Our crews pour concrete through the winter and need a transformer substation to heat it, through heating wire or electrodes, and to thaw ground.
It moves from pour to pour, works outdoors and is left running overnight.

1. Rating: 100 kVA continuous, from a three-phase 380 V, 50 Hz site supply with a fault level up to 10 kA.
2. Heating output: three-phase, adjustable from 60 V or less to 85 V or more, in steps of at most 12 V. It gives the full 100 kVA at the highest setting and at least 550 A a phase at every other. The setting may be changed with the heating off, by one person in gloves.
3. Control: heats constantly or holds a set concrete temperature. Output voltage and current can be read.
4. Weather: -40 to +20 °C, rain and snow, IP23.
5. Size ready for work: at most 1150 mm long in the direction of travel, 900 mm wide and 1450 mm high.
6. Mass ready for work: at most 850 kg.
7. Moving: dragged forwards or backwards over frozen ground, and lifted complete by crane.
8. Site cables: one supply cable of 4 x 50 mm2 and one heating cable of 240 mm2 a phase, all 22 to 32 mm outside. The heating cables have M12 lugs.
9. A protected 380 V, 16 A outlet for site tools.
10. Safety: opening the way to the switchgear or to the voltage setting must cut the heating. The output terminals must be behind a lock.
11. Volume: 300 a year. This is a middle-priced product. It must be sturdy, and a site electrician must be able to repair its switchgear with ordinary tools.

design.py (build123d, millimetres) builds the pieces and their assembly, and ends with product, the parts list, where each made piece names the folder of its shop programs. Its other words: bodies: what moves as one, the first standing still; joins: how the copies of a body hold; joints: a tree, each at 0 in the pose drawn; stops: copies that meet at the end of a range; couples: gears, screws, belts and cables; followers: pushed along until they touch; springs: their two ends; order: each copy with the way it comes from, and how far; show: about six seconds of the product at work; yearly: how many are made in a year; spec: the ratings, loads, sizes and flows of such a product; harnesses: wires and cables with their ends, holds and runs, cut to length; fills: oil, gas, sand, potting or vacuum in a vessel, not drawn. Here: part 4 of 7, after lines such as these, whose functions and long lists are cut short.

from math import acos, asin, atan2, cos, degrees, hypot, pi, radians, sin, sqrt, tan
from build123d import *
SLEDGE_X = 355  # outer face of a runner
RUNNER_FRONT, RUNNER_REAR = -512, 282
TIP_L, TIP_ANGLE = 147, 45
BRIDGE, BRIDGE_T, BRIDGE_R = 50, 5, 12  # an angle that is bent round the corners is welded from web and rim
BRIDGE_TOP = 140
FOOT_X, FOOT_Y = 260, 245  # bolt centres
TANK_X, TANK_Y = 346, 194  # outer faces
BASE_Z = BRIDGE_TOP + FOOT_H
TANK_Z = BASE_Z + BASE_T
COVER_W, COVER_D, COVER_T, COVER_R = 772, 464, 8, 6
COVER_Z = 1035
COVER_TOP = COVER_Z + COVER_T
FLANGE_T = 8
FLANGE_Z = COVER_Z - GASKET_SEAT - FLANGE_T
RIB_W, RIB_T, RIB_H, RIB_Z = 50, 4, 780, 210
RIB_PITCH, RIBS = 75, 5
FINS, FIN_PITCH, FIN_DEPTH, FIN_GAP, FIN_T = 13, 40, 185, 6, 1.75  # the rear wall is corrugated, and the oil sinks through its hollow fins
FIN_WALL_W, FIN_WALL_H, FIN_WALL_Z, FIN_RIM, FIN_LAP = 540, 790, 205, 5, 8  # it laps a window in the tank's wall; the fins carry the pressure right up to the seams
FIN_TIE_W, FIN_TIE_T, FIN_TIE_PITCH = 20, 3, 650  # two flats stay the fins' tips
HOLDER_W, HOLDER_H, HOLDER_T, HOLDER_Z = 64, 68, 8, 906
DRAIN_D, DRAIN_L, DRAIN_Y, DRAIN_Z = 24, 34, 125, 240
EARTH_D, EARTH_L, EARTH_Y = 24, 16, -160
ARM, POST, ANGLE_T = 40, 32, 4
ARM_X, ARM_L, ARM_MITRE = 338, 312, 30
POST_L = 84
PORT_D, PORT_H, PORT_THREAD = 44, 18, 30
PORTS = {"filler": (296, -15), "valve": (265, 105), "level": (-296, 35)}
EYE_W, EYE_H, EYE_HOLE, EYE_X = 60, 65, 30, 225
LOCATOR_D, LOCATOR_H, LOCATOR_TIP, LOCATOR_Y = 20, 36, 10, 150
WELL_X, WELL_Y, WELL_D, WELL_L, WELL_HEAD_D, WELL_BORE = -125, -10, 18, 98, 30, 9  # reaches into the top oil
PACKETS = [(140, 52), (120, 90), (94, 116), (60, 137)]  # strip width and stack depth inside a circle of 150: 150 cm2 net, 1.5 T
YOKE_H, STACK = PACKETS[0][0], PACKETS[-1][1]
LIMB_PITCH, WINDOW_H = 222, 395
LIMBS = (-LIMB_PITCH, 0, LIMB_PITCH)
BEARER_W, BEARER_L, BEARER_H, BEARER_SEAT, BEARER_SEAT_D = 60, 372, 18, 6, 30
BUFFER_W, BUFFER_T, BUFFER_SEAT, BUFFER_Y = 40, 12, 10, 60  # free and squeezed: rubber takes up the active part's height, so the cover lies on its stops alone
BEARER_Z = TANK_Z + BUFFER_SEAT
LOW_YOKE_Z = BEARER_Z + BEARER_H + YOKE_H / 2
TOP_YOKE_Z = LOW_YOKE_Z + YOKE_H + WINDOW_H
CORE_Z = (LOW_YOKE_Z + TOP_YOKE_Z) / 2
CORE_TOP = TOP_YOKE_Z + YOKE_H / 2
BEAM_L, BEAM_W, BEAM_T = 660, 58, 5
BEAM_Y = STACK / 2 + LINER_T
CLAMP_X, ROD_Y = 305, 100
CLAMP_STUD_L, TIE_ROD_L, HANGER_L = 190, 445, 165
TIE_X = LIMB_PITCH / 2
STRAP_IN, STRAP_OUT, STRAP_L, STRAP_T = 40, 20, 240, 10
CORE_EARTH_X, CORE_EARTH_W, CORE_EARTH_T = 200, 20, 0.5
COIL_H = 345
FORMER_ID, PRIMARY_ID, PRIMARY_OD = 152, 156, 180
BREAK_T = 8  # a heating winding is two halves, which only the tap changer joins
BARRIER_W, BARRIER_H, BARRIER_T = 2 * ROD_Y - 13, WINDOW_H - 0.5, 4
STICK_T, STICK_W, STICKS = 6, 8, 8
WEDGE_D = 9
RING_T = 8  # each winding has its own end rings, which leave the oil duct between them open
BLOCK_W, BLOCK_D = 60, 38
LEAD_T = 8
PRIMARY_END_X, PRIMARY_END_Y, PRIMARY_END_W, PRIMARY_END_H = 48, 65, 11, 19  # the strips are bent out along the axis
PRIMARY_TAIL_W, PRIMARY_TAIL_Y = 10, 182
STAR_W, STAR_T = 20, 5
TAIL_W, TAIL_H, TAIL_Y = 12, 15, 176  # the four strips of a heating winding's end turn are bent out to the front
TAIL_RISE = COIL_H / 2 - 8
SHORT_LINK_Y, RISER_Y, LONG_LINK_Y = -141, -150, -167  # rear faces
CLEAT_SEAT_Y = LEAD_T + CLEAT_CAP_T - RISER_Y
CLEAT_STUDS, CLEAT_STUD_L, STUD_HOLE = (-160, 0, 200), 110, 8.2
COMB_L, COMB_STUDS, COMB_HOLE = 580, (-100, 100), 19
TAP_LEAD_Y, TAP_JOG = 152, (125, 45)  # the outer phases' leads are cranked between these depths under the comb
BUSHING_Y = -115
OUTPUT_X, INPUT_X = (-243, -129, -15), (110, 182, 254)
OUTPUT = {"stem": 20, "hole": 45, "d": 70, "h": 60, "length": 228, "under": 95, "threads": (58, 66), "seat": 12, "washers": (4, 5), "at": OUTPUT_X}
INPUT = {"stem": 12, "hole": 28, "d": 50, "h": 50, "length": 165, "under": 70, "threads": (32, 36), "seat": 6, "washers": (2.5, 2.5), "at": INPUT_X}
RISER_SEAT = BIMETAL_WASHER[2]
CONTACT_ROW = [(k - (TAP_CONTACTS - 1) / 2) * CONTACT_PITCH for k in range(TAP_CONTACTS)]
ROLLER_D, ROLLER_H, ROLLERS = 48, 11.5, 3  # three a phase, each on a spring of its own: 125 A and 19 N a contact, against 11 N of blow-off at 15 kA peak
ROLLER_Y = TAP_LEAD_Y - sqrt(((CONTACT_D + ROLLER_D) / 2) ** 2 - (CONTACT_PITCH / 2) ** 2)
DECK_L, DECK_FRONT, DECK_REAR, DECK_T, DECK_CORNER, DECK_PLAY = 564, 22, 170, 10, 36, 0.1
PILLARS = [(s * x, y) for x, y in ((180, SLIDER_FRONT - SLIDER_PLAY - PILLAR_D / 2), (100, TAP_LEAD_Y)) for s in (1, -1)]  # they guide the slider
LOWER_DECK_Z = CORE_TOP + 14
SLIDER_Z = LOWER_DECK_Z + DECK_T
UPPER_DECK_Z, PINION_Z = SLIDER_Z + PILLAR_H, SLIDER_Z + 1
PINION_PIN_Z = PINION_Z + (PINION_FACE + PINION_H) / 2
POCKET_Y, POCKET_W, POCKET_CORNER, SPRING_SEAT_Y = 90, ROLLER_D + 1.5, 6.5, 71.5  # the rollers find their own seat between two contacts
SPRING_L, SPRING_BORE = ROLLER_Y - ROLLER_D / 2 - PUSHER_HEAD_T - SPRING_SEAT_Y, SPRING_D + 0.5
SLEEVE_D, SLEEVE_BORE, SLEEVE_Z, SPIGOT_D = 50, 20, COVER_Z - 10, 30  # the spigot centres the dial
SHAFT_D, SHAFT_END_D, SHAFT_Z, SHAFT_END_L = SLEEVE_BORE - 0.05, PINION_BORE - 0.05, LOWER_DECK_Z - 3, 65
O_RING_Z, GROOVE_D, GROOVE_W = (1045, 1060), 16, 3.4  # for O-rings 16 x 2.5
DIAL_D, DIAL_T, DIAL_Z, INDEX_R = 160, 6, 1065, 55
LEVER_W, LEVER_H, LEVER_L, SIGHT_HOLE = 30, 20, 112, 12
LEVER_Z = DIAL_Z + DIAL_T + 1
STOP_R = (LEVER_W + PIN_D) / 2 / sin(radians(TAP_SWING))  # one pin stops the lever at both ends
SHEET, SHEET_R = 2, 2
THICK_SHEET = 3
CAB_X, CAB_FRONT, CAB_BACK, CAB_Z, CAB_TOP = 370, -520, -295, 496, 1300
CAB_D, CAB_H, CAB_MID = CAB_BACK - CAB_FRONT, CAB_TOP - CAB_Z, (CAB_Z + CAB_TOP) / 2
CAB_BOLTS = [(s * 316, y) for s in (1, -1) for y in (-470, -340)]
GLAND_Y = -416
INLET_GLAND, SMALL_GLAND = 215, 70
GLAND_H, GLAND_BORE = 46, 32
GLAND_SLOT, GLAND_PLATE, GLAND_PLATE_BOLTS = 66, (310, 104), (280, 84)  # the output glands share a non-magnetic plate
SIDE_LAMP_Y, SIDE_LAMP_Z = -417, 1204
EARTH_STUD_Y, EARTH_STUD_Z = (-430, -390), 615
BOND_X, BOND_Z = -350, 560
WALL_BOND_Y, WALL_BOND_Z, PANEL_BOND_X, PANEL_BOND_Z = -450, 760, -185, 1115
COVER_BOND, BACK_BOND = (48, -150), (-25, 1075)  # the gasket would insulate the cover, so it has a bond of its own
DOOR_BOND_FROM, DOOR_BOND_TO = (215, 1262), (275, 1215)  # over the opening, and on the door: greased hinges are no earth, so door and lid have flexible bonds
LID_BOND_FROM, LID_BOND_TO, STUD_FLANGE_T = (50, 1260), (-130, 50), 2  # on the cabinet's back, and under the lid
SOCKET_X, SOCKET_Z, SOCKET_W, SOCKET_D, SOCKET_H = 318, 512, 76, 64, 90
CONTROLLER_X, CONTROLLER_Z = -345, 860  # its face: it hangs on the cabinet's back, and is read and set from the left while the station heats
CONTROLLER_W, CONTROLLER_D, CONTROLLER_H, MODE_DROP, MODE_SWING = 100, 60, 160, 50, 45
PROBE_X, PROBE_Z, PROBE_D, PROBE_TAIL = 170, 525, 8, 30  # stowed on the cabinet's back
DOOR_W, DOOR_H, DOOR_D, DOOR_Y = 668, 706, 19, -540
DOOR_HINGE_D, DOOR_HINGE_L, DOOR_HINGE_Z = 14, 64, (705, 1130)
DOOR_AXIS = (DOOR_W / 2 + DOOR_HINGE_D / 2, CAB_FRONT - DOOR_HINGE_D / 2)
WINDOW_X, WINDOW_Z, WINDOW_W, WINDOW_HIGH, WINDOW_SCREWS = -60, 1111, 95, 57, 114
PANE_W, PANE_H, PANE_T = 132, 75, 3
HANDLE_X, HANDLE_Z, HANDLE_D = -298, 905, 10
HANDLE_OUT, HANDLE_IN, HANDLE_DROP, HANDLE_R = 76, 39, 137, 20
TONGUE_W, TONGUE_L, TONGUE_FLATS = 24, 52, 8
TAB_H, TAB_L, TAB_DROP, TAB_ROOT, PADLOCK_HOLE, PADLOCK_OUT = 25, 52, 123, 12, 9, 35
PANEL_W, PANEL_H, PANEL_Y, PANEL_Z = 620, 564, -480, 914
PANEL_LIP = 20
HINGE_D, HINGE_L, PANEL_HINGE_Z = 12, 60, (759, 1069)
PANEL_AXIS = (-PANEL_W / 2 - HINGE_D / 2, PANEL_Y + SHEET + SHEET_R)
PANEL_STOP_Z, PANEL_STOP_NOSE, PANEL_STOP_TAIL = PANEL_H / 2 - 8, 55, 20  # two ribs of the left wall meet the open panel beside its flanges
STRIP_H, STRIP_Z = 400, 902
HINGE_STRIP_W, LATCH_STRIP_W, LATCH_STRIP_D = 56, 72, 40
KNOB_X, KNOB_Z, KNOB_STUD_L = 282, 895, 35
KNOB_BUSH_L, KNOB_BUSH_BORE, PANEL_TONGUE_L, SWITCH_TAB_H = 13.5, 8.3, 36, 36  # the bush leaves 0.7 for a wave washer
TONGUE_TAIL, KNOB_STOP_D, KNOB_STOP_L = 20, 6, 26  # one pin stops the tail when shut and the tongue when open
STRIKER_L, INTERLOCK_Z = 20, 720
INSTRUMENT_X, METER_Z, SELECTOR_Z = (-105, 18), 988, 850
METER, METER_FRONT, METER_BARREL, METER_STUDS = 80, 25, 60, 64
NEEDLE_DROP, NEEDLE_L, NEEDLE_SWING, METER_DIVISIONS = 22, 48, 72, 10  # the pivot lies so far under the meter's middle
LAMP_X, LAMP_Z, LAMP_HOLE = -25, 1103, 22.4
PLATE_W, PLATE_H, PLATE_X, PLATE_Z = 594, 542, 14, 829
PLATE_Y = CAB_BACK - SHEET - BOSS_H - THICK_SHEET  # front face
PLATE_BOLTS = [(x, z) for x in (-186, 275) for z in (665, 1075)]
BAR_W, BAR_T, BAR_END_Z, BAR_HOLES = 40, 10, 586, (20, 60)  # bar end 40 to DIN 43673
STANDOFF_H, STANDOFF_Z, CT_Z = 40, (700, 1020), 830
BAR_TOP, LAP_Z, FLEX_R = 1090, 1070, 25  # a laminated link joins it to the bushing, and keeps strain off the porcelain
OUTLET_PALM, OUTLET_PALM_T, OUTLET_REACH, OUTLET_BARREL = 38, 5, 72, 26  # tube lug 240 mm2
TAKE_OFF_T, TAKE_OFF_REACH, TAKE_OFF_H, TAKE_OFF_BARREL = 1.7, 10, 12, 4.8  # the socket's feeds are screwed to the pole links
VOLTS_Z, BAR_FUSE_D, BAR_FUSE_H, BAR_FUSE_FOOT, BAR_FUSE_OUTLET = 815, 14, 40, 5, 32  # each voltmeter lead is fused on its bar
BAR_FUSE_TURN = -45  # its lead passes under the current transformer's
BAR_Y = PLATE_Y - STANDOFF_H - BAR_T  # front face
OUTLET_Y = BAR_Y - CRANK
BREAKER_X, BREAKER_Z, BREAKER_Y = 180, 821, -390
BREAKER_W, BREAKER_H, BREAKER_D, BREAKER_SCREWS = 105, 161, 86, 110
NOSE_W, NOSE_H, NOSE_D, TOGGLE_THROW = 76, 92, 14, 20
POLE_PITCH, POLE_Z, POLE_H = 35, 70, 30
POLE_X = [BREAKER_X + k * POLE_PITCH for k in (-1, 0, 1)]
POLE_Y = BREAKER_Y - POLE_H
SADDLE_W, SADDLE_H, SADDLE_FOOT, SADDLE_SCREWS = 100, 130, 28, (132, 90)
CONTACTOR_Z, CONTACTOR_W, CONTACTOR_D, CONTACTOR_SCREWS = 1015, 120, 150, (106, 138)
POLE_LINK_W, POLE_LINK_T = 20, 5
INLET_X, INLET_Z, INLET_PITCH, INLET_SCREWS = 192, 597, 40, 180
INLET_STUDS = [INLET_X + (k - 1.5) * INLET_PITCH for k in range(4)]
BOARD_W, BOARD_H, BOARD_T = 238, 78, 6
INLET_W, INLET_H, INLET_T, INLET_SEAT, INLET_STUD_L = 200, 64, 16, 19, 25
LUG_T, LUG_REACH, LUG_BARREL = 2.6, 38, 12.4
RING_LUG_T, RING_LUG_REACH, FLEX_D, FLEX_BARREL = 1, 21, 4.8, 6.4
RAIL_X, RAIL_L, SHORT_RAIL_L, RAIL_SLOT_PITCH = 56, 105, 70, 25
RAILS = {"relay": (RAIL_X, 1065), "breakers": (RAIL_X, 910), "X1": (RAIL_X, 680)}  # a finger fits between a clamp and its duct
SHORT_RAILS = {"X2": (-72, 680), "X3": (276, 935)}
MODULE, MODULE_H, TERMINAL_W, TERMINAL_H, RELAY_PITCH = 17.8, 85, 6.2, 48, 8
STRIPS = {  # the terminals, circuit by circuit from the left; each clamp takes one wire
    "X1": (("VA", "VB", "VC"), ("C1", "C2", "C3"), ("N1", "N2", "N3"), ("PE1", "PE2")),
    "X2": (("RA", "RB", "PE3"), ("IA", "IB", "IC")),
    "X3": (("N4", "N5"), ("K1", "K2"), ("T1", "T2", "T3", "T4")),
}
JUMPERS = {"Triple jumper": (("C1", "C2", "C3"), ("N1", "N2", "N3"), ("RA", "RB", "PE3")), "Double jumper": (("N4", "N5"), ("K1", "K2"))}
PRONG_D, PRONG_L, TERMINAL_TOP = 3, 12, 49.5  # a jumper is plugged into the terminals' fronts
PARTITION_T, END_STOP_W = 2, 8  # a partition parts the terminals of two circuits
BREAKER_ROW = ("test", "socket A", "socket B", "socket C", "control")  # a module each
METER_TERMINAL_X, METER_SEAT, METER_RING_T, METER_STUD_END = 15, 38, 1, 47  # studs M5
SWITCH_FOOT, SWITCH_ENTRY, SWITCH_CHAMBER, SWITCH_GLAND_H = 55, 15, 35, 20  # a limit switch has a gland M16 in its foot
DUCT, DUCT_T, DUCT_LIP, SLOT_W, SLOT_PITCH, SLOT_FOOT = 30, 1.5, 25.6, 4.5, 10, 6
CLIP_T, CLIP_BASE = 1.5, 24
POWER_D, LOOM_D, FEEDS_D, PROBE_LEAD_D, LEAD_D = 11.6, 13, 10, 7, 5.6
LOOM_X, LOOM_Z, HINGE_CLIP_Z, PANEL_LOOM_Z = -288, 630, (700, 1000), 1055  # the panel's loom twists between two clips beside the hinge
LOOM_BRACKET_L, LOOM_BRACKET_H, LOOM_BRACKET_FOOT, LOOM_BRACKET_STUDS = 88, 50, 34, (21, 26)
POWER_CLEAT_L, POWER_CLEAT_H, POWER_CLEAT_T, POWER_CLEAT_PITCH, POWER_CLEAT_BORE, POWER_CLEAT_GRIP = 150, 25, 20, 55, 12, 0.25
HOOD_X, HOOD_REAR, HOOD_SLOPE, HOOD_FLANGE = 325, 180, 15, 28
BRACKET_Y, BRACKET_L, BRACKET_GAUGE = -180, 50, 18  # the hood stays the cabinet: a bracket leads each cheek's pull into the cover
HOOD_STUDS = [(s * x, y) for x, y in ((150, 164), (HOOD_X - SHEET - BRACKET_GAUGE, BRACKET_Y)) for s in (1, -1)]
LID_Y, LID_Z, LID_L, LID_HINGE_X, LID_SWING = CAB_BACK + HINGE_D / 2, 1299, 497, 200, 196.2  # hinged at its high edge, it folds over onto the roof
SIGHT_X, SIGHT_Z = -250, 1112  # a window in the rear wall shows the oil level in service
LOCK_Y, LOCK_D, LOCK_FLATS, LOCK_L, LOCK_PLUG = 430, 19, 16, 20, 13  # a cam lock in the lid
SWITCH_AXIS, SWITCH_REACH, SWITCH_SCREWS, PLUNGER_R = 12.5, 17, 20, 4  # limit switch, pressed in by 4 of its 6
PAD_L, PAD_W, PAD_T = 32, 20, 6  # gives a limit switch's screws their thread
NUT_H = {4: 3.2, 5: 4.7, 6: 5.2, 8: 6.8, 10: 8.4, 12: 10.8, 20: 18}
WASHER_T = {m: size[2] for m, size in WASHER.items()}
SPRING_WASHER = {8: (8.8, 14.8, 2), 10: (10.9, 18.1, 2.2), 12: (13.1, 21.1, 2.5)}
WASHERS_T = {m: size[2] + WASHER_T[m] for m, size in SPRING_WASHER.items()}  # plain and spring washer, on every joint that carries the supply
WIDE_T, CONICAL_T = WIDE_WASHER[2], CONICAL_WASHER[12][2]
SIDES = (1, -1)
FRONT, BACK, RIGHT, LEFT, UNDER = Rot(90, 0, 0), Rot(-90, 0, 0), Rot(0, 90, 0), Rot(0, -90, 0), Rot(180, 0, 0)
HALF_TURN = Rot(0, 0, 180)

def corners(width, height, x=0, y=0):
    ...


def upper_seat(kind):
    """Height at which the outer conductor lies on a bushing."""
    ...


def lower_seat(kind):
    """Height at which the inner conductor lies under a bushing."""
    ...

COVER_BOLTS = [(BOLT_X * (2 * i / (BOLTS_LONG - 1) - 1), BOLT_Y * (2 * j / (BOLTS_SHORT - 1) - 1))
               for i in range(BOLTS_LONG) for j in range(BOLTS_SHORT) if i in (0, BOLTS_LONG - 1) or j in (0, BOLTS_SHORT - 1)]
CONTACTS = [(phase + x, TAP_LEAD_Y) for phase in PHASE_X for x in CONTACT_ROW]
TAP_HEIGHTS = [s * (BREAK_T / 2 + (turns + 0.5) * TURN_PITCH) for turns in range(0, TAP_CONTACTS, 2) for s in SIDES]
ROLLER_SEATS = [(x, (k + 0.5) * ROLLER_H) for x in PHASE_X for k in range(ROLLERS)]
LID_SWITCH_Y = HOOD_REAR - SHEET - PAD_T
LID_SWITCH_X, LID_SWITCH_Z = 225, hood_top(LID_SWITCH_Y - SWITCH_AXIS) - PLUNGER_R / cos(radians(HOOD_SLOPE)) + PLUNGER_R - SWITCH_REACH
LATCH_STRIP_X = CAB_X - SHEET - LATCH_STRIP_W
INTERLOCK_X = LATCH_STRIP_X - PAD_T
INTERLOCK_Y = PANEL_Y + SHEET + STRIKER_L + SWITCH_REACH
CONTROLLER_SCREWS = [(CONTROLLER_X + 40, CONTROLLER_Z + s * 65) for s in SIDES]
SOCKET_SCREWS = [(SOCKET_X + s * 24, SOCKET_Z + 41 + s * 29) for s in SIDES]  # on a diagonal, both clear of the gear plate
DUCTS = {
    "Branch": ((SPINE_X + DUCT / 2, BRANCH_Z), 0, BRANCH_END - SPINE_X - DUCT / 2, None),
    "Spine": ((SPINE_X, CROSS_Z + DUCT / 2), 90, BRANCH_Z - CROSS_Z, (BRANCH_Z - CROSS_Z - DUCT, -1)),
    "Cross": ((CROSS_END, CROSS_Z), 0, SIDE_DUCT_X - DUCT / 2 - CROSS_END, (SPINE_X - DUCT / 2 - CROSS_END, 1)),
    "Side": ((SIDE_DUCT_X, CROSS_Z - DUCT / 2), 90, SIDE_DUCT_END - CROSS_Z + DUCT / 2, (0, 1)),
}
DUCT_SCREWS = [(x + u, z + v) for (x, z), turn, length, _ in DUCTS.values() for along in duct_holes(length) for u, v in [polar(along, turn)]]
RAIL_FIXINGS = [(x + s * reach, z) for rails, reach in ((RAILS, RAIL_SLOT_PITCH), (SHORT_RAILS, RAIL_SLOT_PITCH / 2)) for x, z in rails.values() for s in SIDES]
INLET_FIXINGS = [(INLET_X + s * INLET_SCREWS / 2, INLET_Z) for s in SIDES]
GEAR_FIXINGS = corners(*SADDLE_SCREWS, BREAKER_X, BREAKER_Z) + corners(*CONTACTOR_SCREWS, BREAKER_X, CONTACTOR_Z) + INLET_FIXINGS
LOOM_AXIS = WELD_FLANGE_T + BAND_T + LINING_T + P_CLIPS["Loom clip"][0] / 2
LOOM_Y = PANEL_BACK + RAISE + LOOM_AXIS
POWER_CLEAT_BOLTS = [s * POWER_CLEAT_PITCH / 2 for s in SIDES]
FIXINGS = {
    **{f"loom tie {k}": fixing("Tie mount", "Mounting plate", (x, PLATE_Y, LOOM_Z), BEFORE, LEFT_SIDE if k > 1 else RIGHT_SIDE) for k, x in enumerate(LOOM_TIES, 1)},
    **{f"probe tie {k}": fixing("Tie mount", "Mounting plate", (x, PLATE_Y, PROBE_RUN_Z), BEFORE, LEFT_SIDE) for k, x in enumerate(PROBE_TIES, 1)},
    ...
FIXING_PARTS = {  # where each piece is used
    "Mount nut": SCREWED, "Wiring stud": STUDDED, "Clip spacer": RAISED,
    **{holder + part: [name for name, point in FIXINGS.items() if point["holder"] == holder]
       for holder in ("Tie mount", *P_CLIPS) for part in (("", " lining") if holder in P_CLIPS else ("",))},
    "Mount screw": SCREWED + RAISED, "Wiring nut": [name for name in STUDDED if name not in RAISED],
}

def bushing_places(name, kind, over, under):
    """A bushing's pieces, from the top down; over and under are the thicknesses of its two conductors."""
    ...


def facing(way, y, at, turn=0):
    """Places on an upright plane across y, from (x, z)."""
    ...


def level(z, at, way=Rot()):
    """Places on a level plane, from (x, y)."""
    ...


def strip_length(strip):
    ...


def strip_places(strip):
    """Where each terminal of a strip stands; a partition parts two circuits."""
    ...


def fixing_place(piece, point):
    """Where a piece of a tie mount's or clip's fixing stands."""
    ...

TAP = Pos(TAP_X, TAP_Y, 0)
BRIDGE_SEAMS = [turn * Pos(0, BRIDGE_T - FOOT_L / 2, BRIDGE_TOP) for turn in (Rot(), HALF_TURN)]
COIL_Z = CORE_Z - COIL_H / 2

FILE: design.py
FEET, TIES, HANGERS, BEARERS = (corners(2 * x, 2 * y) for x, y in ((FOOT_X, FOOT_Y), (TIE_X, ROD_Y), (CLAMP_X, ROD_Y), (LIMB_PITCH, ROD_Y)))
CLAMPS = [(s * CLAMP_X, z) for z in (LOW_YOKE_Z, TOP_YOKE_Z) for s in SIDES]
CLAMP_ENDS = [Pos(x, 0, z) * way for z in (LOW_YOKE_Z, TOP_YOKE_Z) for way in (FRONT, BACK) for x in (CLAMP_X, -CLAMP_X)]
COILS = [(x, 0) for x in LIMBS]
COIL_ENDS = [Pos(x, 0, CORE_Z) * way * Pos(0, 0, COIL_H / 2) for way in (UNDER, Rot()) for x in LIMBS]  # lower ends, then upper
CLEAT_SEATS = facing(FRONT, -CLEAT_SEAT_Y, [(x, TOP_YOKE_Z) for x in CLEAT_STUDS]) + facing(BACK, CLEAT_SEAT_Y, [(x, TOP_YOKE_Z) for x in COMB_STUDS])
RING_Z = (COIL_Z - RING_T, COIL_Z + COIL_H)
PRIMARY_TAIL_Z = (COIL_Z - PRIMARY_END_H, COIL_Z + COIL_H + PRIMARY_END_H - PRIMARY_TAIL_W)
TAP_STUBS = [Pos(limb + x, TAP_LEAD_Y, CORE_Z + z + TAIL_H / 2) for limb in LIMBS for x, z in zip(CONTACT_ROW, TAP_HEIGHTS)]
PRIMARY_LEAD_Y = -CLEAT_SEAT_Y - POWER_D / 2
PRIMARY_STUBS = [Pos(LIMBS[0] + PRIMARY_END_X + LEAD_T / 2, PRIMARY_LEAD_Y, PRIMARY_TAIL_Z[1] + PRIMARY_TAIL_W / 2) * RIGHT,
                 *level(PRIMARY_TAIL_Z[1] + PRIMARY_TAIL_W, [(x + PRIMARY_END_X, PRIMARY_LEAD_Y) for x in LIMBS[1:]])]
DECK_SEATS = level(UPPER_DECK_Z + DECK_T, PILLARS) + level(LOWER_DECK_Z, PILLARS, UNDER)
ROLLER_LINES = [(x, SLIDER_Z + z) for x, z in ROLLER_SEATS]
DRAIN = Pos(-TANK_X, DRAIN_Y, DRAIN_Z) * LEFT
EARTH = Pos(-TANK_X, EARTH_Y, DRAIN_Z) * LEFT
OUTPUT_GLANDS, GLAND_BOLTS = [(x, GLAND_Y) for x in OUTPUT_X], corners(*GLAND_PLATE_BOLTS, OUTPUT_X[1], GLAND_Y)
LARGE_GLANDS = level(CAB_Z + SHEET, OUTPUT_GLANDS, UNDER) + level(CAB_Z, [(INLET_GLAND, GLAND_Y)], UNDER)
LOW_STANDOFFS, STANDOFFS = ([(x, z) for x in OUTPUT_X] for z in STANDOFF_Z)
BAR_SEATS = facing(FRONT, OUTLET_Y, LOW_STANDOFFS) + facing(FRONT, BAR_Y, STANDOFFS)
LAPS = [(x, LAP_Z) for x in OUTPUT_X]
OUTLETS = [(x, BAR_END_Z + BAR_HOLES[0]) for x in OUTPUT_X]
OUTLET_BACKS = facing(BACK, OUTLET_Y + BAR_T, OUTLETS) + facing(BACK, BAR_Y + 2 * BAR_T, LAPS)  # a bar's two bolted joints
OUTLET_FRONTS = facing(FRONT, OUTLET_Y - OUTLET_PALM_T, OUTLETS) + facing(FRONT, BAR_Y, LAPS)
INLETS = [(x, INLET_Z) for x in INLET_STUDS]
INLET_Y = PLATE_Y - BOARD_T - INLET_SEAT
INLET_LUGS = facing(FRONT, INLET_Y, INLETS, 90)
INLET_RINGS = facing(FRONT, INLET_Y - LUG_T, INLETS[::3], 120)  # line and neutral of the control circuit
INLET_NUTS = [Pos(x, INLET_Y - LUG_T - RING_LUG_T * (x in INLET_STUDS[::3]), z) * FRONT for x, z in INLETS]
SITE_LUGS = [nut * Pos(0, 0, NUT_H[8]) * Rot(0, 0, -90) for nut in INLET_NUTS]
BREAKER_IN, BREAKER_OUT, CONTACTOR_IN, CONTACTOR_OUT = ([(x, z - s * POLE_Z) for x in POLE_X] for z in (BREAKER_Z, CONTACTOR_Z) for s in SIDES)
POLE_SEATS = facing(FRONT, POLE_Y - LUG_T, BREAKER_IN + CONTACTOR_OUT) + facing(FRONT, POLE_Y - POLE_LINK_T, BREAKER_OUT + CONTACTOR_IN)
WINDOW_FIXINGS = [(WINDOW_X + s * WINDOW_SCREWS / 2, WINDOW_Z) for s in SIDES]
SIGHT_FIXINGS = [(SIGHT_X + s * WINDOW_SCREWS / 2, SIGHT_Z) for s in SIDES]
METERS = dict(zip(("Ammeter", "Voltmeter"), facing(FRONT, PANEL_Y, [(x, METER_Z) for x in INSTRUMENT_X])))
SELECTORS = dict(zip(("Amps selector", "Volts selector"), facing(FRONT, PANEL_Y, [(x, SELECTOR_Z) for x in INSTRUMENT_X])))
SUPPLY_LAMP = Pos(LAMP_X, PANEL_Y, LAMP_Z) * FRONT
SIDE_LAMP = Pos(CAB_X, SIDE_LAMP_Y, SIDE_LAMP_Z) * RIGHT
PANEL_SWITCH = Plane((INTERLOCK_X, INTERLOCK_Y, INTERLOCK_Z), x_dir=(0, 0, -1), z_dir=(-1, 0, 0)).location
LID_SWITCH = Pos(LID_SWITCH_X, LID_SWITCH_Y, LID_SWITCH_Z) * FRONT
DOOR_HINGES = [Pos(*DOOR_AXIS, z) for z in DOOR_HINGE_Z]
PANEL_HINGES = [Pos(*PANEL_AXIS, z) for z in PANEL_HINGE_Z]
LID_HINGES = [Pos(s * LID_HINGE_X, LID_Y, LID_Z) * RIGHT for s in SIDES]
LID = Pos(0, LID_Y, LID_Z) * Rot(-HOOD_SLOPE, 0, 0)
EARTH_STUDS = [*(Pos(CAB_X - SHEET, y, EARTH_STUD_Z) * LEFT for y in EARTH_STUD_Y), *facing(BACK, CAB_BACK, [(BOND_X, BOND_Z)], 90),
               Pos(SHEET - CAB_X, WALL_BOND_Y, WALL_BOND_Z) * RIGHT, *facing(BACK, PANEL_Y + SHEET, [(PANEL_BOND_X, PANEL_BOND_Z)], 90),
               *facing(BACK, CAB_BACK, [BACK_BOND]), *level(COVER_TOP, [COVER_BOND], Rot(0, 0, -90)),
               *facing(BACK, CAB_FRONT + SHEET, [DOOR_BOND_FROM], 90), *facing(BACK, DOOR_Y + SHEET, [DOOR_BOND_TO], 90),
               *facing(BACK, CAB_BACK, [LID_BOND_FROM], 180), LID * Pos(*LID_BOND_TO, -HINGE_D / 2 - SHEET) * UNDER]
BOND_SEATS = [stud * Pos(0, 0, STUD_FLANGE_T) for stud in EARTH_STUDS]
PROBE = Pos(PROBE_X, CAB_BACK + CLIP_T + PROBE_D / 2, PROBE_Z)
ALL_RAILS = {**RAILS, **SHORT_RAILS}
TERMINALS = {name: at for strip in STRIPS for name, at in strip_places(strip).items()}
TERMINAL_KINDS = {name: "Earth terminal" if "PE" in name else "Rail terminal" for name in TERMINALS}
ROW_LENGTHS = {"relay": 4 * MODULE, "breakers": len(BREAKER_ROW) * MODULE, **{strip: strip_length(strip) for strip in STRIPS}}
END_STOPS = facing(FRONT, PLATE_Y, [(x + s * (ROW_LENGTHS[name] + END_STOP_W) / 2, z) for name, (x, z) in ALL_RAILS.items() for s in SIDES])
LOOM_BRACKET = Pos(SHEET - CAB_X, LOOM_Y + LOOM_AXIS, HINGE_CLIP_Z[0])
BRACKET_STUDS = [LOOM_BRACKET * Pos(0, LOOM_BRACKET_STUDS[0], s * LOOM_BRACKET_STUDS[1] / 2) * RIGHT for s in SIDES]
POWER_CLEAT = Pos(INPUT_X[1], CAB_BACK + BRACKET_GAUGE, upper_seat(INPUT) + LUG_BARREL / 2)
SWITCH_GLANDS = [switch * Pos(0, -SWITCH_FOOT, SWITCH_ENTRY) * FRONT for switch in (PANEL_SWITCH, LID_SWITCH)]
LINK_Z = (BREAKER_Z + CONTACTOR_Z) / 2
TAKE_OFFS = facing(BACK, POLE_Y, [(x, LINK_Z) for x in POLE_X], -90)
MODE_KNOB = Pos(CONTROLLER_X, CAB_BACK + CONTROLLER_D / 2, CONTROLLER_Z - MODE_DROP) * Rot(0, 0, -90) * FRONT
HOOD_SEATS = level(COVER_TOP + SHEET, HOOD_STUDS[:2]) + level(COVER_TOP + ANGLE_T, HOOD_STUDS[2:])
LOCK = LID * Pos(0, LOCK_Y, -HINGE_D / 2)

PLACES = {
    "Runner": [Pos(s * SLEDGE_X, (RUNNER_FRONT + RUNNER_REAR) / 2) * Rot(0, 0, 90 - 90 * s) for s in SIDES],
    "Runner tip": [Pos(SLEDGE_X, RUNNER_REAR) * Rot(TIP_ANGLE, 0, 0), Pos(-SLEDGE_X, RUNNER_FRONT) * HALF_TURN * Rot(TIP_ANGLE, 0, 0)],
    "Mirrored runner tip": [Pos(SLEDGE_X, RUNNER_FRONT) * HALF_TURN * Rot(TIP_ANGLE, 0, 0), Pos(-SLEDGE_X, RUNNER_REAR) * Rot(TIP_ANGLE, 0, 0)],
    "Bridge": [seam * FRONT for seam in BRIDGE_SEAMS],
    "Bridge rim": BRIDGE_SEAMS,
    "Foot bolt": level(BRIDGE_TOP - BRIDGE_T, FEET, UNDER),
    "Foot washer": level(BASE_Z, FEET),
    "Foot nut": level(BASE_Z + WASHER_T[12], FEET),  # drawn up to 8 N m only, since the bolt spans the open channel

    "Tank foot": [Pos(s * FOOT_X, 0, BASE_Z) * UNDER for s in SIDES],
    "Tank floor": [Pos(0, 0, BASE_Z)],
    "Locating pin": level(TANK_Z, [(s * LIMB_PITCH, s * LOCATOR_Y) for s in SIDES]),
    "Tank wall": [Pos(0, 0, TANK_Z)],
    "Drain wall": [Pos(0, 0, TANK_Z) * HALF_TURN],
    "Tank flange": [Pos(0, 0, FLANGE_Z)],
    "Cooling rib": level(RIB_Z, [((k - (RIBS - 1) / 2) * RIB_PITCH, -TANK_Y - RIB_W / 2) for k in range(RIBS)]),
    "Fin wall": [Pos(0, TANK_Y, FIN_WALL_Z)],
    "Fin tie": facing(BACK, TANK_Y + FIN_DEPTH, [(0, FIN_WALL_Z + (FIN_WALL_H + s * FIN_TIE_PITCH) / 2) for s in SIDES]),
    "Plate holder": [Pos(TANK_X, 0, HOLDER_Z) * RIGHT, Pos(-TANK_X, 0, HOLDER_Z) * LEFT],
    "Drain boss": [DRAIN],
    "Drain ring": [DRAIN * Pos(0, 0, DRAIN_L)],
    "Drain plug": [DRAIN * Pos(0, 0, DRAIN_L + 1.5)],
    "Earth boss": [EARTH],
    "Earth lug": [EARTH * Pos(0, 0, EARTH_L) * Rot(0, 0, -30)],
    "Earth washer": [EARTH * Pos(0, 0, EARTH_L + LUG_T)],
    "Earth bolt": [EARTH * Pos(0, 0, EARTH_L + LUG_T + SPRING_WASHER[10][2])],
    "Right arm": [Pos(ARM_X, -TANK_Y, CAB_Z)],
    "Left arm": [Pos(-ARM_X, -TANK_Y, CAB_Z)],
    "Arm post": [Pos(s * ARM_X, -TANK_Y, CAB_Z - ARM - POST_L) * Rot(0, 0, 225 - 45 * s) for s in SIDES],

    "Cover gasket": [Pos(0, 0, FLANGE_Z + FLANGE_T)],
    "Gasket stop": level(FLANGE_Z + FLANGE_T, COVER_BOLTS),
    "Tank cover": [Pos(0, 0, COVER_Z)],
    "Bushing plate": [Pos(OUTPUT_X[1], BUSHING_Y, COVER_Z)],
    "Cover bolt": level(COVER_TOP, COVER_BOLTS),
    "Cover washer": level(FLANGE_Z, COVER_BOLTS, UNDER),
    "Cover nut": level(FLANGE_Z - WASHER_T[10], COVER_BOLTS, UNDER),
    "Lifting eye": facing(FRONT, COVER_T / 2, [(s * EYE_X, COVER_TOP) for s in SIDES]),
    "Hanger boss": level(COVER_Z, HANGERS + PILLARS, UNDER),
    "Port boss": level(COVER_TOP, PORTS.values()),
    "Port ring": level(COVER_TOP + PORT_H, PORTS.values()),
    "Filler plug": level(COVER_TOP + PORT_H + 2, [PORTS["filler"]]),
    "Relief valve": level(COVER_TOP + PORT_H + 2, [PORTS["valve"]]),
    "Level indicator": level(COVER_TOP + PORT_H + 2, [PORTS["level"]]),
    "Thermometer well": [Pos(WELL_X, WELL_Y, COVER_TOP)],
    "Oil switch": [Pos(WELL_X, WELL_Y, COVER_TOP + PORT_H)],

    "Yoke": [Pos(0, 0, LOW_YOKE_Z) * FRONT, Pos(0, 0, TOP_YOKE_Z) * BACK],
    "Outer limb": [Pos(LIMB_PITCH, 0, CORE_Z) * FRONT, Pos(-LIMB_PITCH, 0, CORE_Z) * HALF_TURN * FRONT],
    "Centre limb": [Pos(0, 0, CORE_Z) * FRONT],
    "Yoke liner": [Pos(0, 0, z) * way * Pos(0, 0, STACK / 2) for z in (LOW_YOKE_Z, TOP_YOKE_Z) for way in (FRONT, BACK)],
    "Lower beam": [Pos(0, -BEAM_Y, LOW_YOKE_Z) * HALF_TURN, Pos(0, BEAM_Y, LOW_YOKE_Z)],
    "Upper beam": [Pos(0, -BEAM_Y, TOP_YOKE_Z) * HALF_TURN],
    "Comb beam": [Pos(0, BEAM_Y, TOP_YOKE_Z)],
    "Clamp spacer": facing(FRONT, BEAM_Y, CLAMPS),
    "Clamp stud": facing(FRONT, -CLAMP_STUD_L / 2, CLAMPS),
    "Clamp washer": [end * Pos(0, 0, BEAM_Y + BEAM_T) for end in CLAMP_ENDS],
    "Clamp nut": [end * Pos(0, 0, BEAM_Y + BEAM_T + WASHER_T[12]) for end in CLAMP_ENDS],
    "Tie rod": level(CORE_Z + TIE_ROD_L / 2, TIES),
    "Tie nut": level(CORE_Z - WINDOW_H / 2 - BEAM_T, TIES, UNDER) + level(CORE_Z + WINDOW_H / 2 + BEAM_T, TIES),
    "Bearer": [turn * Pos(LIMB_PITCH, 0, BEARER_Z) for turn in (Rot(), HALF_TURN)],
    "Bearer buffer": level(BEARER_Z - BUFFER_T, corners(2 * LIMB_PITCH, 2 * BUFFER_Y)),
    "Bearer washer": level(BEARER_Z + BEARER_SEAT, BEARERS, UNDER),
    "Bearer bolt": level(BEARER_Z + BEARER_SEAT - WASHER_T[12], BEARERS, UNDER),
    "Bearer nut": level(BEARER_Z + BEARER_H + BEAM_T, BEARERS),
    "Hanger stud": level(COVER_Z - 7, HANGERS),
    "Hanger washer": level(CORE_TOP + STRAP_T, HANGERS),
    "Hanger nut": level(CORE_TOP + STRAP_T + WASHER_T[12], HANGERS),
    "Hanger lock nut": level(CORE_TOP - BEAM_T, HANGERS, UNDER),
    "Yoke strap": [turn * Pos(CLAMP_X, 0, CORE_TOP) for turn in (Rot(), HALF_TURN)],
    "Core earth": [Pos(CORE_EARTH_X, ROD_Y, CORE_TOP)],
    "Core earth screw": [Pos(CORE_EARTH_X, ROD_Y, CORE_TOP + CORE_EARTH_T)],
    "Core earth nut": [Pos(CORE_EARTH_X, ROD_Y, CORE_TOP - BEAM_T) * UNDER],

    "Coil block": [end * Pos(0, s * (BEAM_Y + 1 + BLOCK_D / 2), RING_T) for end in COIL_ENDS for s in SIDES],
    **dict.fromkeys(("End ring", "Inner end ring"), [place for z in RING_Z for place in level(z, COILS)]),
    "Coil former": level(COIL_Z, COILS),
    "Primary winding": level(COIL_Z, COILS),
    **dict.fromkeys(("Heating winding", "Upper heating winding"), level(CORE_Z, COILS)),
    "Break ring": level(CORE_Z - BREAK_T / 2, COILS),
    "Phase barrier": level(CORE_Z + (BARRIER_H - WINDOW_H) / 2, [(s * TIE_X - BARRIER_T / 2, 0) for s in SIDES], RIGHT),
    "Duct stick": [Pos(x, 0, COIL_Z) * Rot(0, 0, 360 * k / STICKS) * Pos((PRIMARY_OD + STICK_T) / 2, 0) for x in LIMBS for k in range(STICKS)],
    "Coil wedge": level(COIL_Z, [at for x in LIMBS for at in corners(PACKETS[2][0] + WEDGE_D, PACKETS[1][1] + WEDGE_D, x)]),
    "Primary tail": [Pos(x + PRIMARY_END_X, 0, z) for z in PRIMARY_TAIL_Z for x in LIMBS],
    "Star bar": [Pos(PRIMARY_END_X, STAR_W / 2 - PRIMARY_TAIL_Y, PRIMARY_TAIL_Z[0] - STAR_T)],
    "Tap stub": TAP_STUBS,
    "Primary stub": PRIMARY_STUBS,
    "Long delta link": facing(FRONT, LONG_LINK_Y, [(0, CORE_Z)]),
    "Short delta link": facing(FRONT, SHORT_LINK_Y, [(-s * TIE_X, CORE_Z) for s in SIDES]),
    **{f"Riser {phase}": [Pos(x, RISER_Y, CORE_Z + TAIL_RISE)] for phase, x in zip("ABC", LIMBS)},
    "Riser cleat": facing(FRONT, -BEAM_Y - BEAM_T, [(0, TOP_YOKE_Z)]),
    "Cleat cap": facing(FRONT, RISER_Y - LEAD_T, [(0, TOP_YOKE_Z)]),
    "Lead comb": [Pos(0, BEAM_Y + BEAM_T, TOP_YOKE_Z)],
    "Cleat washer": CLEAT_SEATS,
    "Cleat stud": [seat * Pos(0, 0, BEAM_Y + 1.5 + CLEAT_STUD_L - CLEAT_SEAT_Y) for seat in CLEAT_SEATS],
    "Cleat nut": [seat * Pos(0, 0, WASHER_T[8]) for seat in CLEAT_SEATS],

    **bushing_places("Output", OUTPUT, BAR_T, RISER_SEAT + LEAD_T),
    "Riser washer": level(lower_seat(OUTPUT), [(x, BUSHING_Y) for x in OUTPUT_X], UNDER),
    **bushing_places("Input", INPUT, LUG_T, LUG_T),
    "Bushing lug": level(upper_seat(INPUT), [(x, BUSHING_Y) for x in INPUT_X], Rot(0, 0, -90)),
    "Primary lug": level(lower_seat(INPUT), [(x, BUSHING_Y) for x in INPUT_X], Rot(0, 0, -150) * UNDER),

    "Tap sleeve": [TAP * Pos(0, 0, SLEEVE_Z)],
    "Tap dial": [TAP * Pos(0, 0, DIAL_Z)],
    "Stop pin": [TAP * Pos(0, STOP_R, DIAL_Z) * UNDER],
    "Deck stud": level(COVER_Z - 7, PILLARS),
    "Deck washer": DECK_SEATS,
    "Deck nut": [seat * Pos(0, 0, WASHER_T[12]) for seat in DECK_SEATS[:len(PILLARS)]],
    "Deck lock nut": [seat * Pos(0, 0, WASHER_T[12]) for seat in DECK_SEATS[len(PILLARS):]],
    "Lower tap deck": [Pos(0, 0, LOWER_DECK_Z)],
    "Upper tap deck": [Pos(0, 0, UPPER_DECK_Z)],
    "Deck pillar": level(SLIDER_Z, PILLARS),
    "Tap contact": level(UPPER_DECK_Z, CONTACTS),
    "Tap washer": level(UPPER_DECK_Z + DECK_T, CONTACTS),
    "Tap nut": level(UPPER_DECK_Z + DECK_T + WASHER_T[8], CONTACTS),
    "Tap shaft": [TAP * Pos(0, 0, SHAFT_Z)],
    "Shaft seal": [TAP * Pos(0, 0, z) for z in O_RING_Z],
    "Tap pinion": [TAP * Pos(0, 0, PINION_Z) * Rot(0, 0, 90)],
    "Tap slider": [Pos(0, 0, SLIDER_Z)],
    "Drive pin": [TAP * Pos(0, -14, PINION_PIN_Z) * FRONT, TAP * Pos(14, 0, LEVER_Z + LEVER_H / 2) * RIGHT],
    "Contact spring": facing(BACK, SPRING_SEAT_Y, ROLLER_LINES),
    "Roller pusher": facing(BACK, SPRING_SEAT_Y + SPRING_L, ROLLER_LINES),

    "Contact roller": [Pos(x, ROLLER_Y, z - ROLLER_H / 2) for x, z in ROLLER_LINES],
    "Lever shim": [TAP * Pos(0, 0, DIAL_Z + DIAL_T)],
    "Tap lever": [TAP * Pos(0, 0, LEVER_Z)],
    "Lever knob": [TAP * Pos(0, -LEVER_L, LEVER_Z + LEVER_H)],
    "Index body": [TAP * Pos(0, -INDEX_R, LEVER_Z + LEVER_H)],
    "Index pin": [TAP * Pos(0, -INDEX_R, LEVER_Z + LEVER_H)],

    "Cabinet shell": [Pos(0, CAB_FRONT, CAB_Z)],
    "Cabinet back": facing(FRONT, CAB_BACK, [(0, CAB_Z)]),
    "Cabinet floor": [Pos(0, CAB_FRONT + CAB_D / 2, CAB_Z)],
    "Cabinet roof": [Pos(0, CAB_FRONT + CAB_D / 2, CAB_TOP)],
    "Door rim": [Pos(0, CAB_FRONT + SHEET, CAB_MID) * FRONT * turn for turn in (Rot(), HALF_TURN)],
    "Hinge strip": facing(BACK, PANEL_AXIS[1] + HINGE_D / 2, [(SHEET - CAB_X + HINGE_STRIP_W / 2, PANEL_Z)]),
    "Panel stop": [Pos(SHEET - CAB_X, CAB_FRONT + SHEET, PANEL_Z + s * PANEL_STOP_Z) for s in SIDES],
    "Latch strip": [Pos(LATCH_STRIP_X, PANEL_Y + PANEL_LIP, STRIP_Z)],
    "Screw boss": facing(FRONT, CAB_BACK - SHEET, PLATE_BOLTS),
    "Cabinet bolt": level(CAB_Z + SHEET + WASHER_T[8], CAB_BOLTS),
    "Cabinet washer": level(CAB_Z + SHEET, CAB_BOLTS),
    "Cabinet nut": level(CAB_Z - ANGLE_T, CAB_BOLTS, UNDER),
    "Gland plate": [Pos(OUTPUT_X[1], GLAND_Y, CAB_Z + SHEET)],
    "Gland plate bolt": level(CAB_Z, GLAND_BOLTS, UNDER),
    "Gland plate nut": level(CAB_Z + SHEET + THICK_SHEET, GLAND_BOLTS),
    "Large gland": LARGE_GLANDS,
    "Gland plug": [gland * Pos(0, 0, GLAND_H) for gland in LARGE_GLANDS],
    "Large gland nut": level(CAB_Z + SHEET + THICK_SHEET, OUTPUT_GLANDS) + level(CAB_Z + SHEET, [(INLET_GLAND, GLAND_Y)]),
    "Small gland": level(CAB_Z, [(SMALL_GLAND, GLAND_Y)], UNDER),
    "Small gland nut": level(CAB_Z + SHEET, [(SMALL_GLAND, GLAND_Y)]),
    "Side lamp": [SIDE_LAMP],
    "Side lamp lens": [SIDE_LAMP],
    "Side lamp nut": [SIDE_LAMP * Pos(0, 0, -SHEET) * UNDER],
    "Bond stud": EARTH_STUDS,
    "Bond lug": [BOND_SEATS[0], INLET_LUGS[3], *BOND_SEATS[5:7]],
    "Pigtail lug": BOND_SEATS[2:3],
    "Ring lug": [*INLET_RINGS, BOND_SEATS[1]],
    "Flex lug": BOND_SEATS[3:5] + BOND_SEATS[7:],
    "Bond nut": [seat * Pos(0, 0, LUG_T if k in (0, 2, 5, 6) else RING_LUG_T) for k, seat in enumerate(BOND_SEATS)],
    "Service socket": [Pos(SOCKET_X, CAB_BACK, SOCKET_Z)],
    "Socket screw": facing(FRONT, CAB_BACK - SHEET, SOCKET_SCREWS),
    "Temperature relay": [Pos(CONTROLLER_X, CAB_BACK, CONTROLLER_Z)],
    "Mode knob": [MODE_KNOB],
    "Relay screw": facing(FRONT, CAB_BACK - SHEET, CONTROLLER_SCREWS),
    "Probe clip": facing(BACK, CAB_BACK, [(PROBE_X, PROBE_Z)]),
    "Temperature probe": [PROBE],

    "Door": facing(FRONT, DOOR_Y, [(0, CAB_MID)]),
    "Door seal": facing(BACK, DOOR_Y + SHEET, [(0, CAB_MID)]),
    "Door hinge pin": DOOR_HINGES,
    "Door hinge socket": DOOR_HINGES,
    "Window pane": facing(BACK, DOOR_Y + SHEET, [(WINDOW_X, WINDOW_Z)]) + facing(FRONT, HOOD_REAR - SHEET, [(SIGHT_X, SIGHT_Z)]),
    "Window screw": facing(FRONT, DOOR_Y, WINDOW_FIXINGS) + facing(BACK, HOOD_REAR, SIGHT_FIXINGS),
    "Window nut": facing(BACK, DOOR_Y + SHEET + PANE_T, WINDOW_FIXINGS) + facing(FRONT, HOOD_REAR - SHEET - PANE_T, SIGHT_FIXINGS),
    "Handle": [Pos(HANDLE_X, DOOR_Y, HANDLE_Z)],
    "Handle collar": facing(FRONT, DOOR_Y, [(HANDLE_X, HANDLE_Z)]),
    "Handle bush": facing(BACK, DOOR_Y, [(HANDLE_X, HANDLE_Z)]),
    "Latch tongue": facing(BACK, CAB_FRONT + SHEET, [(HANDLE_X, HANDLE_Z)]),
    "Tongue nut": facing(BACK, CAB_FRONT + SHEET + THICK_SHEET, [(HANDLE_X, HANDLE_Z)]),
    "Door tab": [Pos(HANDLE_X - THICK_SHEET, DOOR_Y, HANDLE_Z - TAB_DROP) * Rot(0, 0, -90) * FRONT],
    "Padlock tab": [Pos(HANDLE_X, DOOR_Y - HANDLE_OUT + HANDLE_D / 2, HANDLE_Z - TAB_DROP) * Rot(0, 0, 90) * FRONT],

    "Inner panel": facing(FRONT, PANEL_Y, [(0, PANEL_Z)]),
    "Panel hinge pin": PANEL_HINGES,
    "Panel hinge socket": PANEL_HINGES,
    "Striker": facing(BACK, PANEL_Y + SHEET, [(INTERLOCK_X - SWITCH_AXIS, INTERLOCK_Z)]),
    "Star knob": facing(FRONT, PANEL_Y, [(KNOB_X, KNOB_Z)]),
    "Knob bush": facing(BACK, PANEL_Y + SHEET, [(KNOB_X, KNOB_Z)]),
    "Knob wave washer": facing(BACK, PANEL_Y + SHEET + KNOB_BUSH_L, [(KNOB_X, KNOB_Z)]),
    "Knob stop": facing(BACK, PANEL_Y + SHEET, [(KNOB_X - (TONGUE_W + KNOB_STOP_D) / 2, KNOB_Z + (TONGUE_W + KNOB_STOP_D) / 2)]),
    "Panel tongue": facing(BACK, PANEL_Y + PANEL_LIP + THICK_SHEET, [(KNOB_X, KNOB_Z)], 180),
    "Knob nut": facing(FRONT, PANEL_Y + PANEL_LIP + THICK_SHEET, [(KNOB_X, KNOB_Z)]) + facing(BACK, PANEL_Y + PANEL_LIP + 2 * THICK_SHEET, [(KNOB_X, KNOB_Z)]),
    "Supply lamp": [SUPPLY_LAMP],
    "Supply lamp lens": [SUPPLY_LAMP],
    "Supply lamp nut": [SUPPLY_LAMP * Pos(0, 0, -SHEET) * UNDER],
    **{f"{name} {part}": [place] for name, place in METERS.items() for part in ("case", "cover", "glass")},
    **{f"{name} needle": [place * Pos(0, -NEEDLE_DROP, METER_FRONT - 3) * Rot(0, 0, NEEDLE_SWING / 2)] for name, place in METERS.items()},
    "Meter nut": facing(BACK, PANEL_Y + SHEET, [at for x in INSTRUMENT_X for at in corners(METER_STUDS, METER_STUDS, x, METER_Z)]),
    "Meter terminal nut": [place * Pos(s * METER_TERMINAL_X, 0, -METER_SEAT - METER_RING_T) * UNDER for place in METERS.values() for s in SIDES],
    **{f"{name} {part}": [place] for name, place in SELECTORS.items() for part in ("plate", "body", "knob")},
    "Limit switch": [PANEL_SWITCH, LID_SWITCH],
    "Switch plunger": [PANEL_SWITCH, LID_SWITCH],
    "Switch gland": SWITCH_GLANDS,
    "Switch pad": [switch * Pos(0, 0, -PAD_T) for switch in (PANEL_SWITCH, LID_SWITCH)],
    "Switch screw": [switch * Pos(s * SWITCH_SCREWS / 2, 0, 30) for switch in (PANEL_SWITCH, LID_SWITCH) for s in SIDES],

    "Mounting plate": facing(FRONT, PLATE_Y, [(PLATE_X, PLATE_Z)]),
    "Gear nut": facing(BACK, PLATE_Y + THICK_SHEET, GEAR_FIXINGS),
    "Rail nut": facing(BACK, PLATE_Y + THICK_SHEET, RAIL_FIXINGS),
    "Duct nut": facing(BACK, PLATE_Y + THICK_SHEET, DUCT_SCREWS),
    "Plate bolt": facing(FRONT, PLATE_Y, PLATE_BOLTS),
    "Standoff": facing(FRONT, PLATE_Y, STANDOFFS),
    "Tall standoff": facing(FRONT, PLATE_Y, LOW_STANDOFFS),
    "Standoff bolt": facing(BACK, PLATE_Y + THICK_SHEET, LOW_STANDOFFS + STANDOFFS),
    "Output bar": [Pos(x, BAR_Y, BAR_END_Z) for x in OUTPUT_X],
    "Flexible link": [Pos(x, BAR_Y + BAR_T, z) for x, z in LAPS],
    "Bar washer": BAR_SEATS,
    "Bar bolt": [seat * Pos(0, 0, WASHER_T[8]) for seat in BAR_SEATS],
    **dict.fromkeys(("Bar fuse", "Bar fuse stud"), facing(FRONT, BAR_Y, [(x, VOLTS_Z) for x in OUTPUT_X], BAR_FUSE_TURN)),
    "Current transformer": level(CT_Z, [(x, BAR_Y + BAR_T / 2) for x in OUTPUT_X], HALF_TURN),
    "Transformer screw": facing(FRONT, BAR_Y - 20, [(x, CT_Z + 15) for x in OUTPUT_X]),
    "Outlet bolt": [seat * Pos(0, 0, WIDE_T) for seat in OUTLET_BACKS],
    "Outlet lug": facing(FRONT, OUTLET_Y, OUTLETS, -90),
    "Outlet washer": OUTLET_BACKS + OUTLET_FRONTS,
    "Outlet spring washer": [seat * Pos(0, 0, WIDE_T) for seat in OUTLET_FRONTS],
    "Outlet nut": [seat * Pos(0, 0, WIDE_T + CONICAL_T) for seat in OUTLET_FRONTS],
    "Breaker saddle": facing(FRONT, PLATE_Y, [(BREAKER_X, BREAKER_Z)]),
    "Saddle nut": facing(BACK, BREAKER_Y + THICK_SHEET, corners(POLE_PITCH, BREAKER_SCREWS, BREAKER_X, BREAKER_Z)),
    "Saddle screw": facing(FRONT, PLATE_Y - THICK_SHEET, corners(*SADDLE_SCREWS, BREAKER_X, BREAKER_Z)),
    "Breaker case": facing(FRONT, BREAKER_Y, [(BREAKER_X, BREAKER_Z)]),
    "Breaker pad": facing(FRONT, POLE_Y, BREAKER_IN + BREAKER_OUT),
    "Breaker toggle": facing(FRONT, BREAKER_Y - BREAKER_D - 4, [(BREAKER_X, BREAKER_Z - TOGGLE_THROW / 2)]),
    "Breaker screw": facing(FRONT, BREAKER_Y - 35, corners(POLE_PITCH, BREAKER_SCREWS, BREAKER_X, BREAKER_Z)),
    "Contactor": facing(FRONT, PLATE_Y, [(BREAKER_X, CONTACTOR_Z)]),
    "Contactor pad": facing(FRONT, POLE_Y, CONTACTOR_IN + CONTACTOR_OUT),
    "Contactor screw": facing(FRONT, PLATE_Y - 8, corners(*CONTACTOR_SCREWS, BREAKER_X, CONTACTOR_Z)),
    "Pole link": facing(FRONT, POLE_Y, [(x, LINK_Z) for x in POLE_X], 90),
    "Take-off lug": TAKE_OFFS,
    "Take-off screw": [lug * Pos(0, 0, TAKE_OFF_T) for lug in TAKE_OFFS],
    "Pole lug": facing(FRONT, POLE_Y, BREAKER_IN, -90) + facing(FRONT, POLE_Y, CONTACTOR_OUT, 90),
    "Pole washer": POLE_SEATS,
    "Pole spring washer": [seat * Pos(0, 0, WASHER_T[8]) for seat in POLE_SEATS],
    "Pole bolt": [seat * Pos(0, 0, WASHERS_T[8]) for seat in POLE_SEATS],
    "Breaker shield": facing(FRONT, POLE_Y, BREAKER_IN[1:2], 180),
    "Contactor shield": facing(FRONT, POLE_Y, CONTACTOR_OUT[1:2]),
    "Inlet board": facing(FRONT, PLATE_Y, [(INLET_X, INLET_Z)]),
    "Inlet block": facing(FRONT, PLATE_Y - BOARD_T, [(INLET_X, INLET_Z)]),
    "Inlet stud": facing(FRONT, PLATE_Y - BOARD_T, INLETS),
    "Inlet screw": facing(FRONT, PLATE_Y - BOARD_T - INLET_T, INLET_FIXINGS),
    "Inlet lug": INLET_LUGS[:3],
    "Site lug": SITE_LUGS,
    "Inlet washer": [lug * Pos(0, 0, LUG_T) for lug in SITE_LUGS],
    "Inlet spring washer": [lug * Pos(0, 0, LUG_T + WASHER_T[8]) for lug in SITE_LUGS],
    "Inlet nut": INLET_NUTS + [lug * Pos(0, 0, LUG_T + WASHERS_T[8]) for lug in SITE_LUGS],
    **dict.fromkeys(("Inlet cover", "Inlet guard"), facing(FRONT, PLATE_Y - BOARD_T, [(INLET_X, INLET_Z)])),
    "DIN rail": facing(FRONT, PLATE_Y, RAILS.values()),
    "Short DIN rail": facing(FRONT, PLATE_Y, SHORT_RAILS.values()),
    "Rail screw": facing(FRONT, PLATE_Y - 1, RAIL_FIXINGS),
    "Overload relay": facing(FRONT, PLATE_Y, [RAILS["relay"]]),
    "Control breaker": facing(FRONT, PLATE_Y, [(RAIL_X + 2 * MODULE, RAILS["breakers"][1])]),
    "Socket breaker": facing(FRONT, PLATE_Y, [(RAIL_X - MODULE / 2, RAILS["breakers"][1])]),
    **{kind: facing(FRONT, PLATE_Y, [at for name, at in TERMINALS.items() if TERMINAL_KINDS[name] == kind]) for kind in TERMINAL_KINDS.values()},
    **{kind: facing(FRONT, PLATE_Y - TERMINAL_TOP, [(x + (len(names) - 1) * TERMINAL_W / 2, z) for names in rows for x, z in [TERMINALS[names[0]]]]) for kind, rows in JUMPERS.items()},
    "Partition": facing(FRONT, PLATE_Y, [(x - (TERMINAL_W + PARTITION_T) / 2, z) for circuits in STRIPS.values() for names in circuits[1:] for x, z in [TERMINALS[names[0]]]]),
    "End stop": END_STOPS,
    "End stop screw": [stop * Pos(0, 0, 21) for stop in END_STOPS],
    **{f"{name} {part}": facing(FRONT, PLATE_Y, [start], turn) for name, (start, turn, _, _) in DUCTS.items() for part in ("duct", "duct cover")},
    "Duct screw": facing(FRONT, PLATE_Y - DUCT_T, DUCT_SCREWS),
    **{piece: [fixing_place(piece, FIXINGS[name]) for name in names] for piece, names in FIXING_PARTS.items()},
    "Loom bracket": [LOOM_BRACKET],
    "Bracket stud": BRACKET_STUDS,
    "Bracket washer": [stud * Pos(0, 0, THICK_SHEET) for stud in BRACKET_STUDS],
    "Bracket nut": [stud * Pos(0, 0, THICK_SHEET + WASHER_T[8]) for stud in BRACKET_STUDS],
    "Power cleat ledge": [POWER_CLEAT * Pos(0, -BRACKET_GAUGE, -POWER_CLEAT_H) * RIGHT],
    "Power cleat": [POWER_CLEAT * way * Pos(0, 0, -POWER_CLEAT_T / 2) for way in (FRONT, BACK)],
    "Power cleat washer": [POWER_CLEAT * Pos(x, 0, POWER_CLEAT_H) for x in POWER_CLEAT_BOLTS],
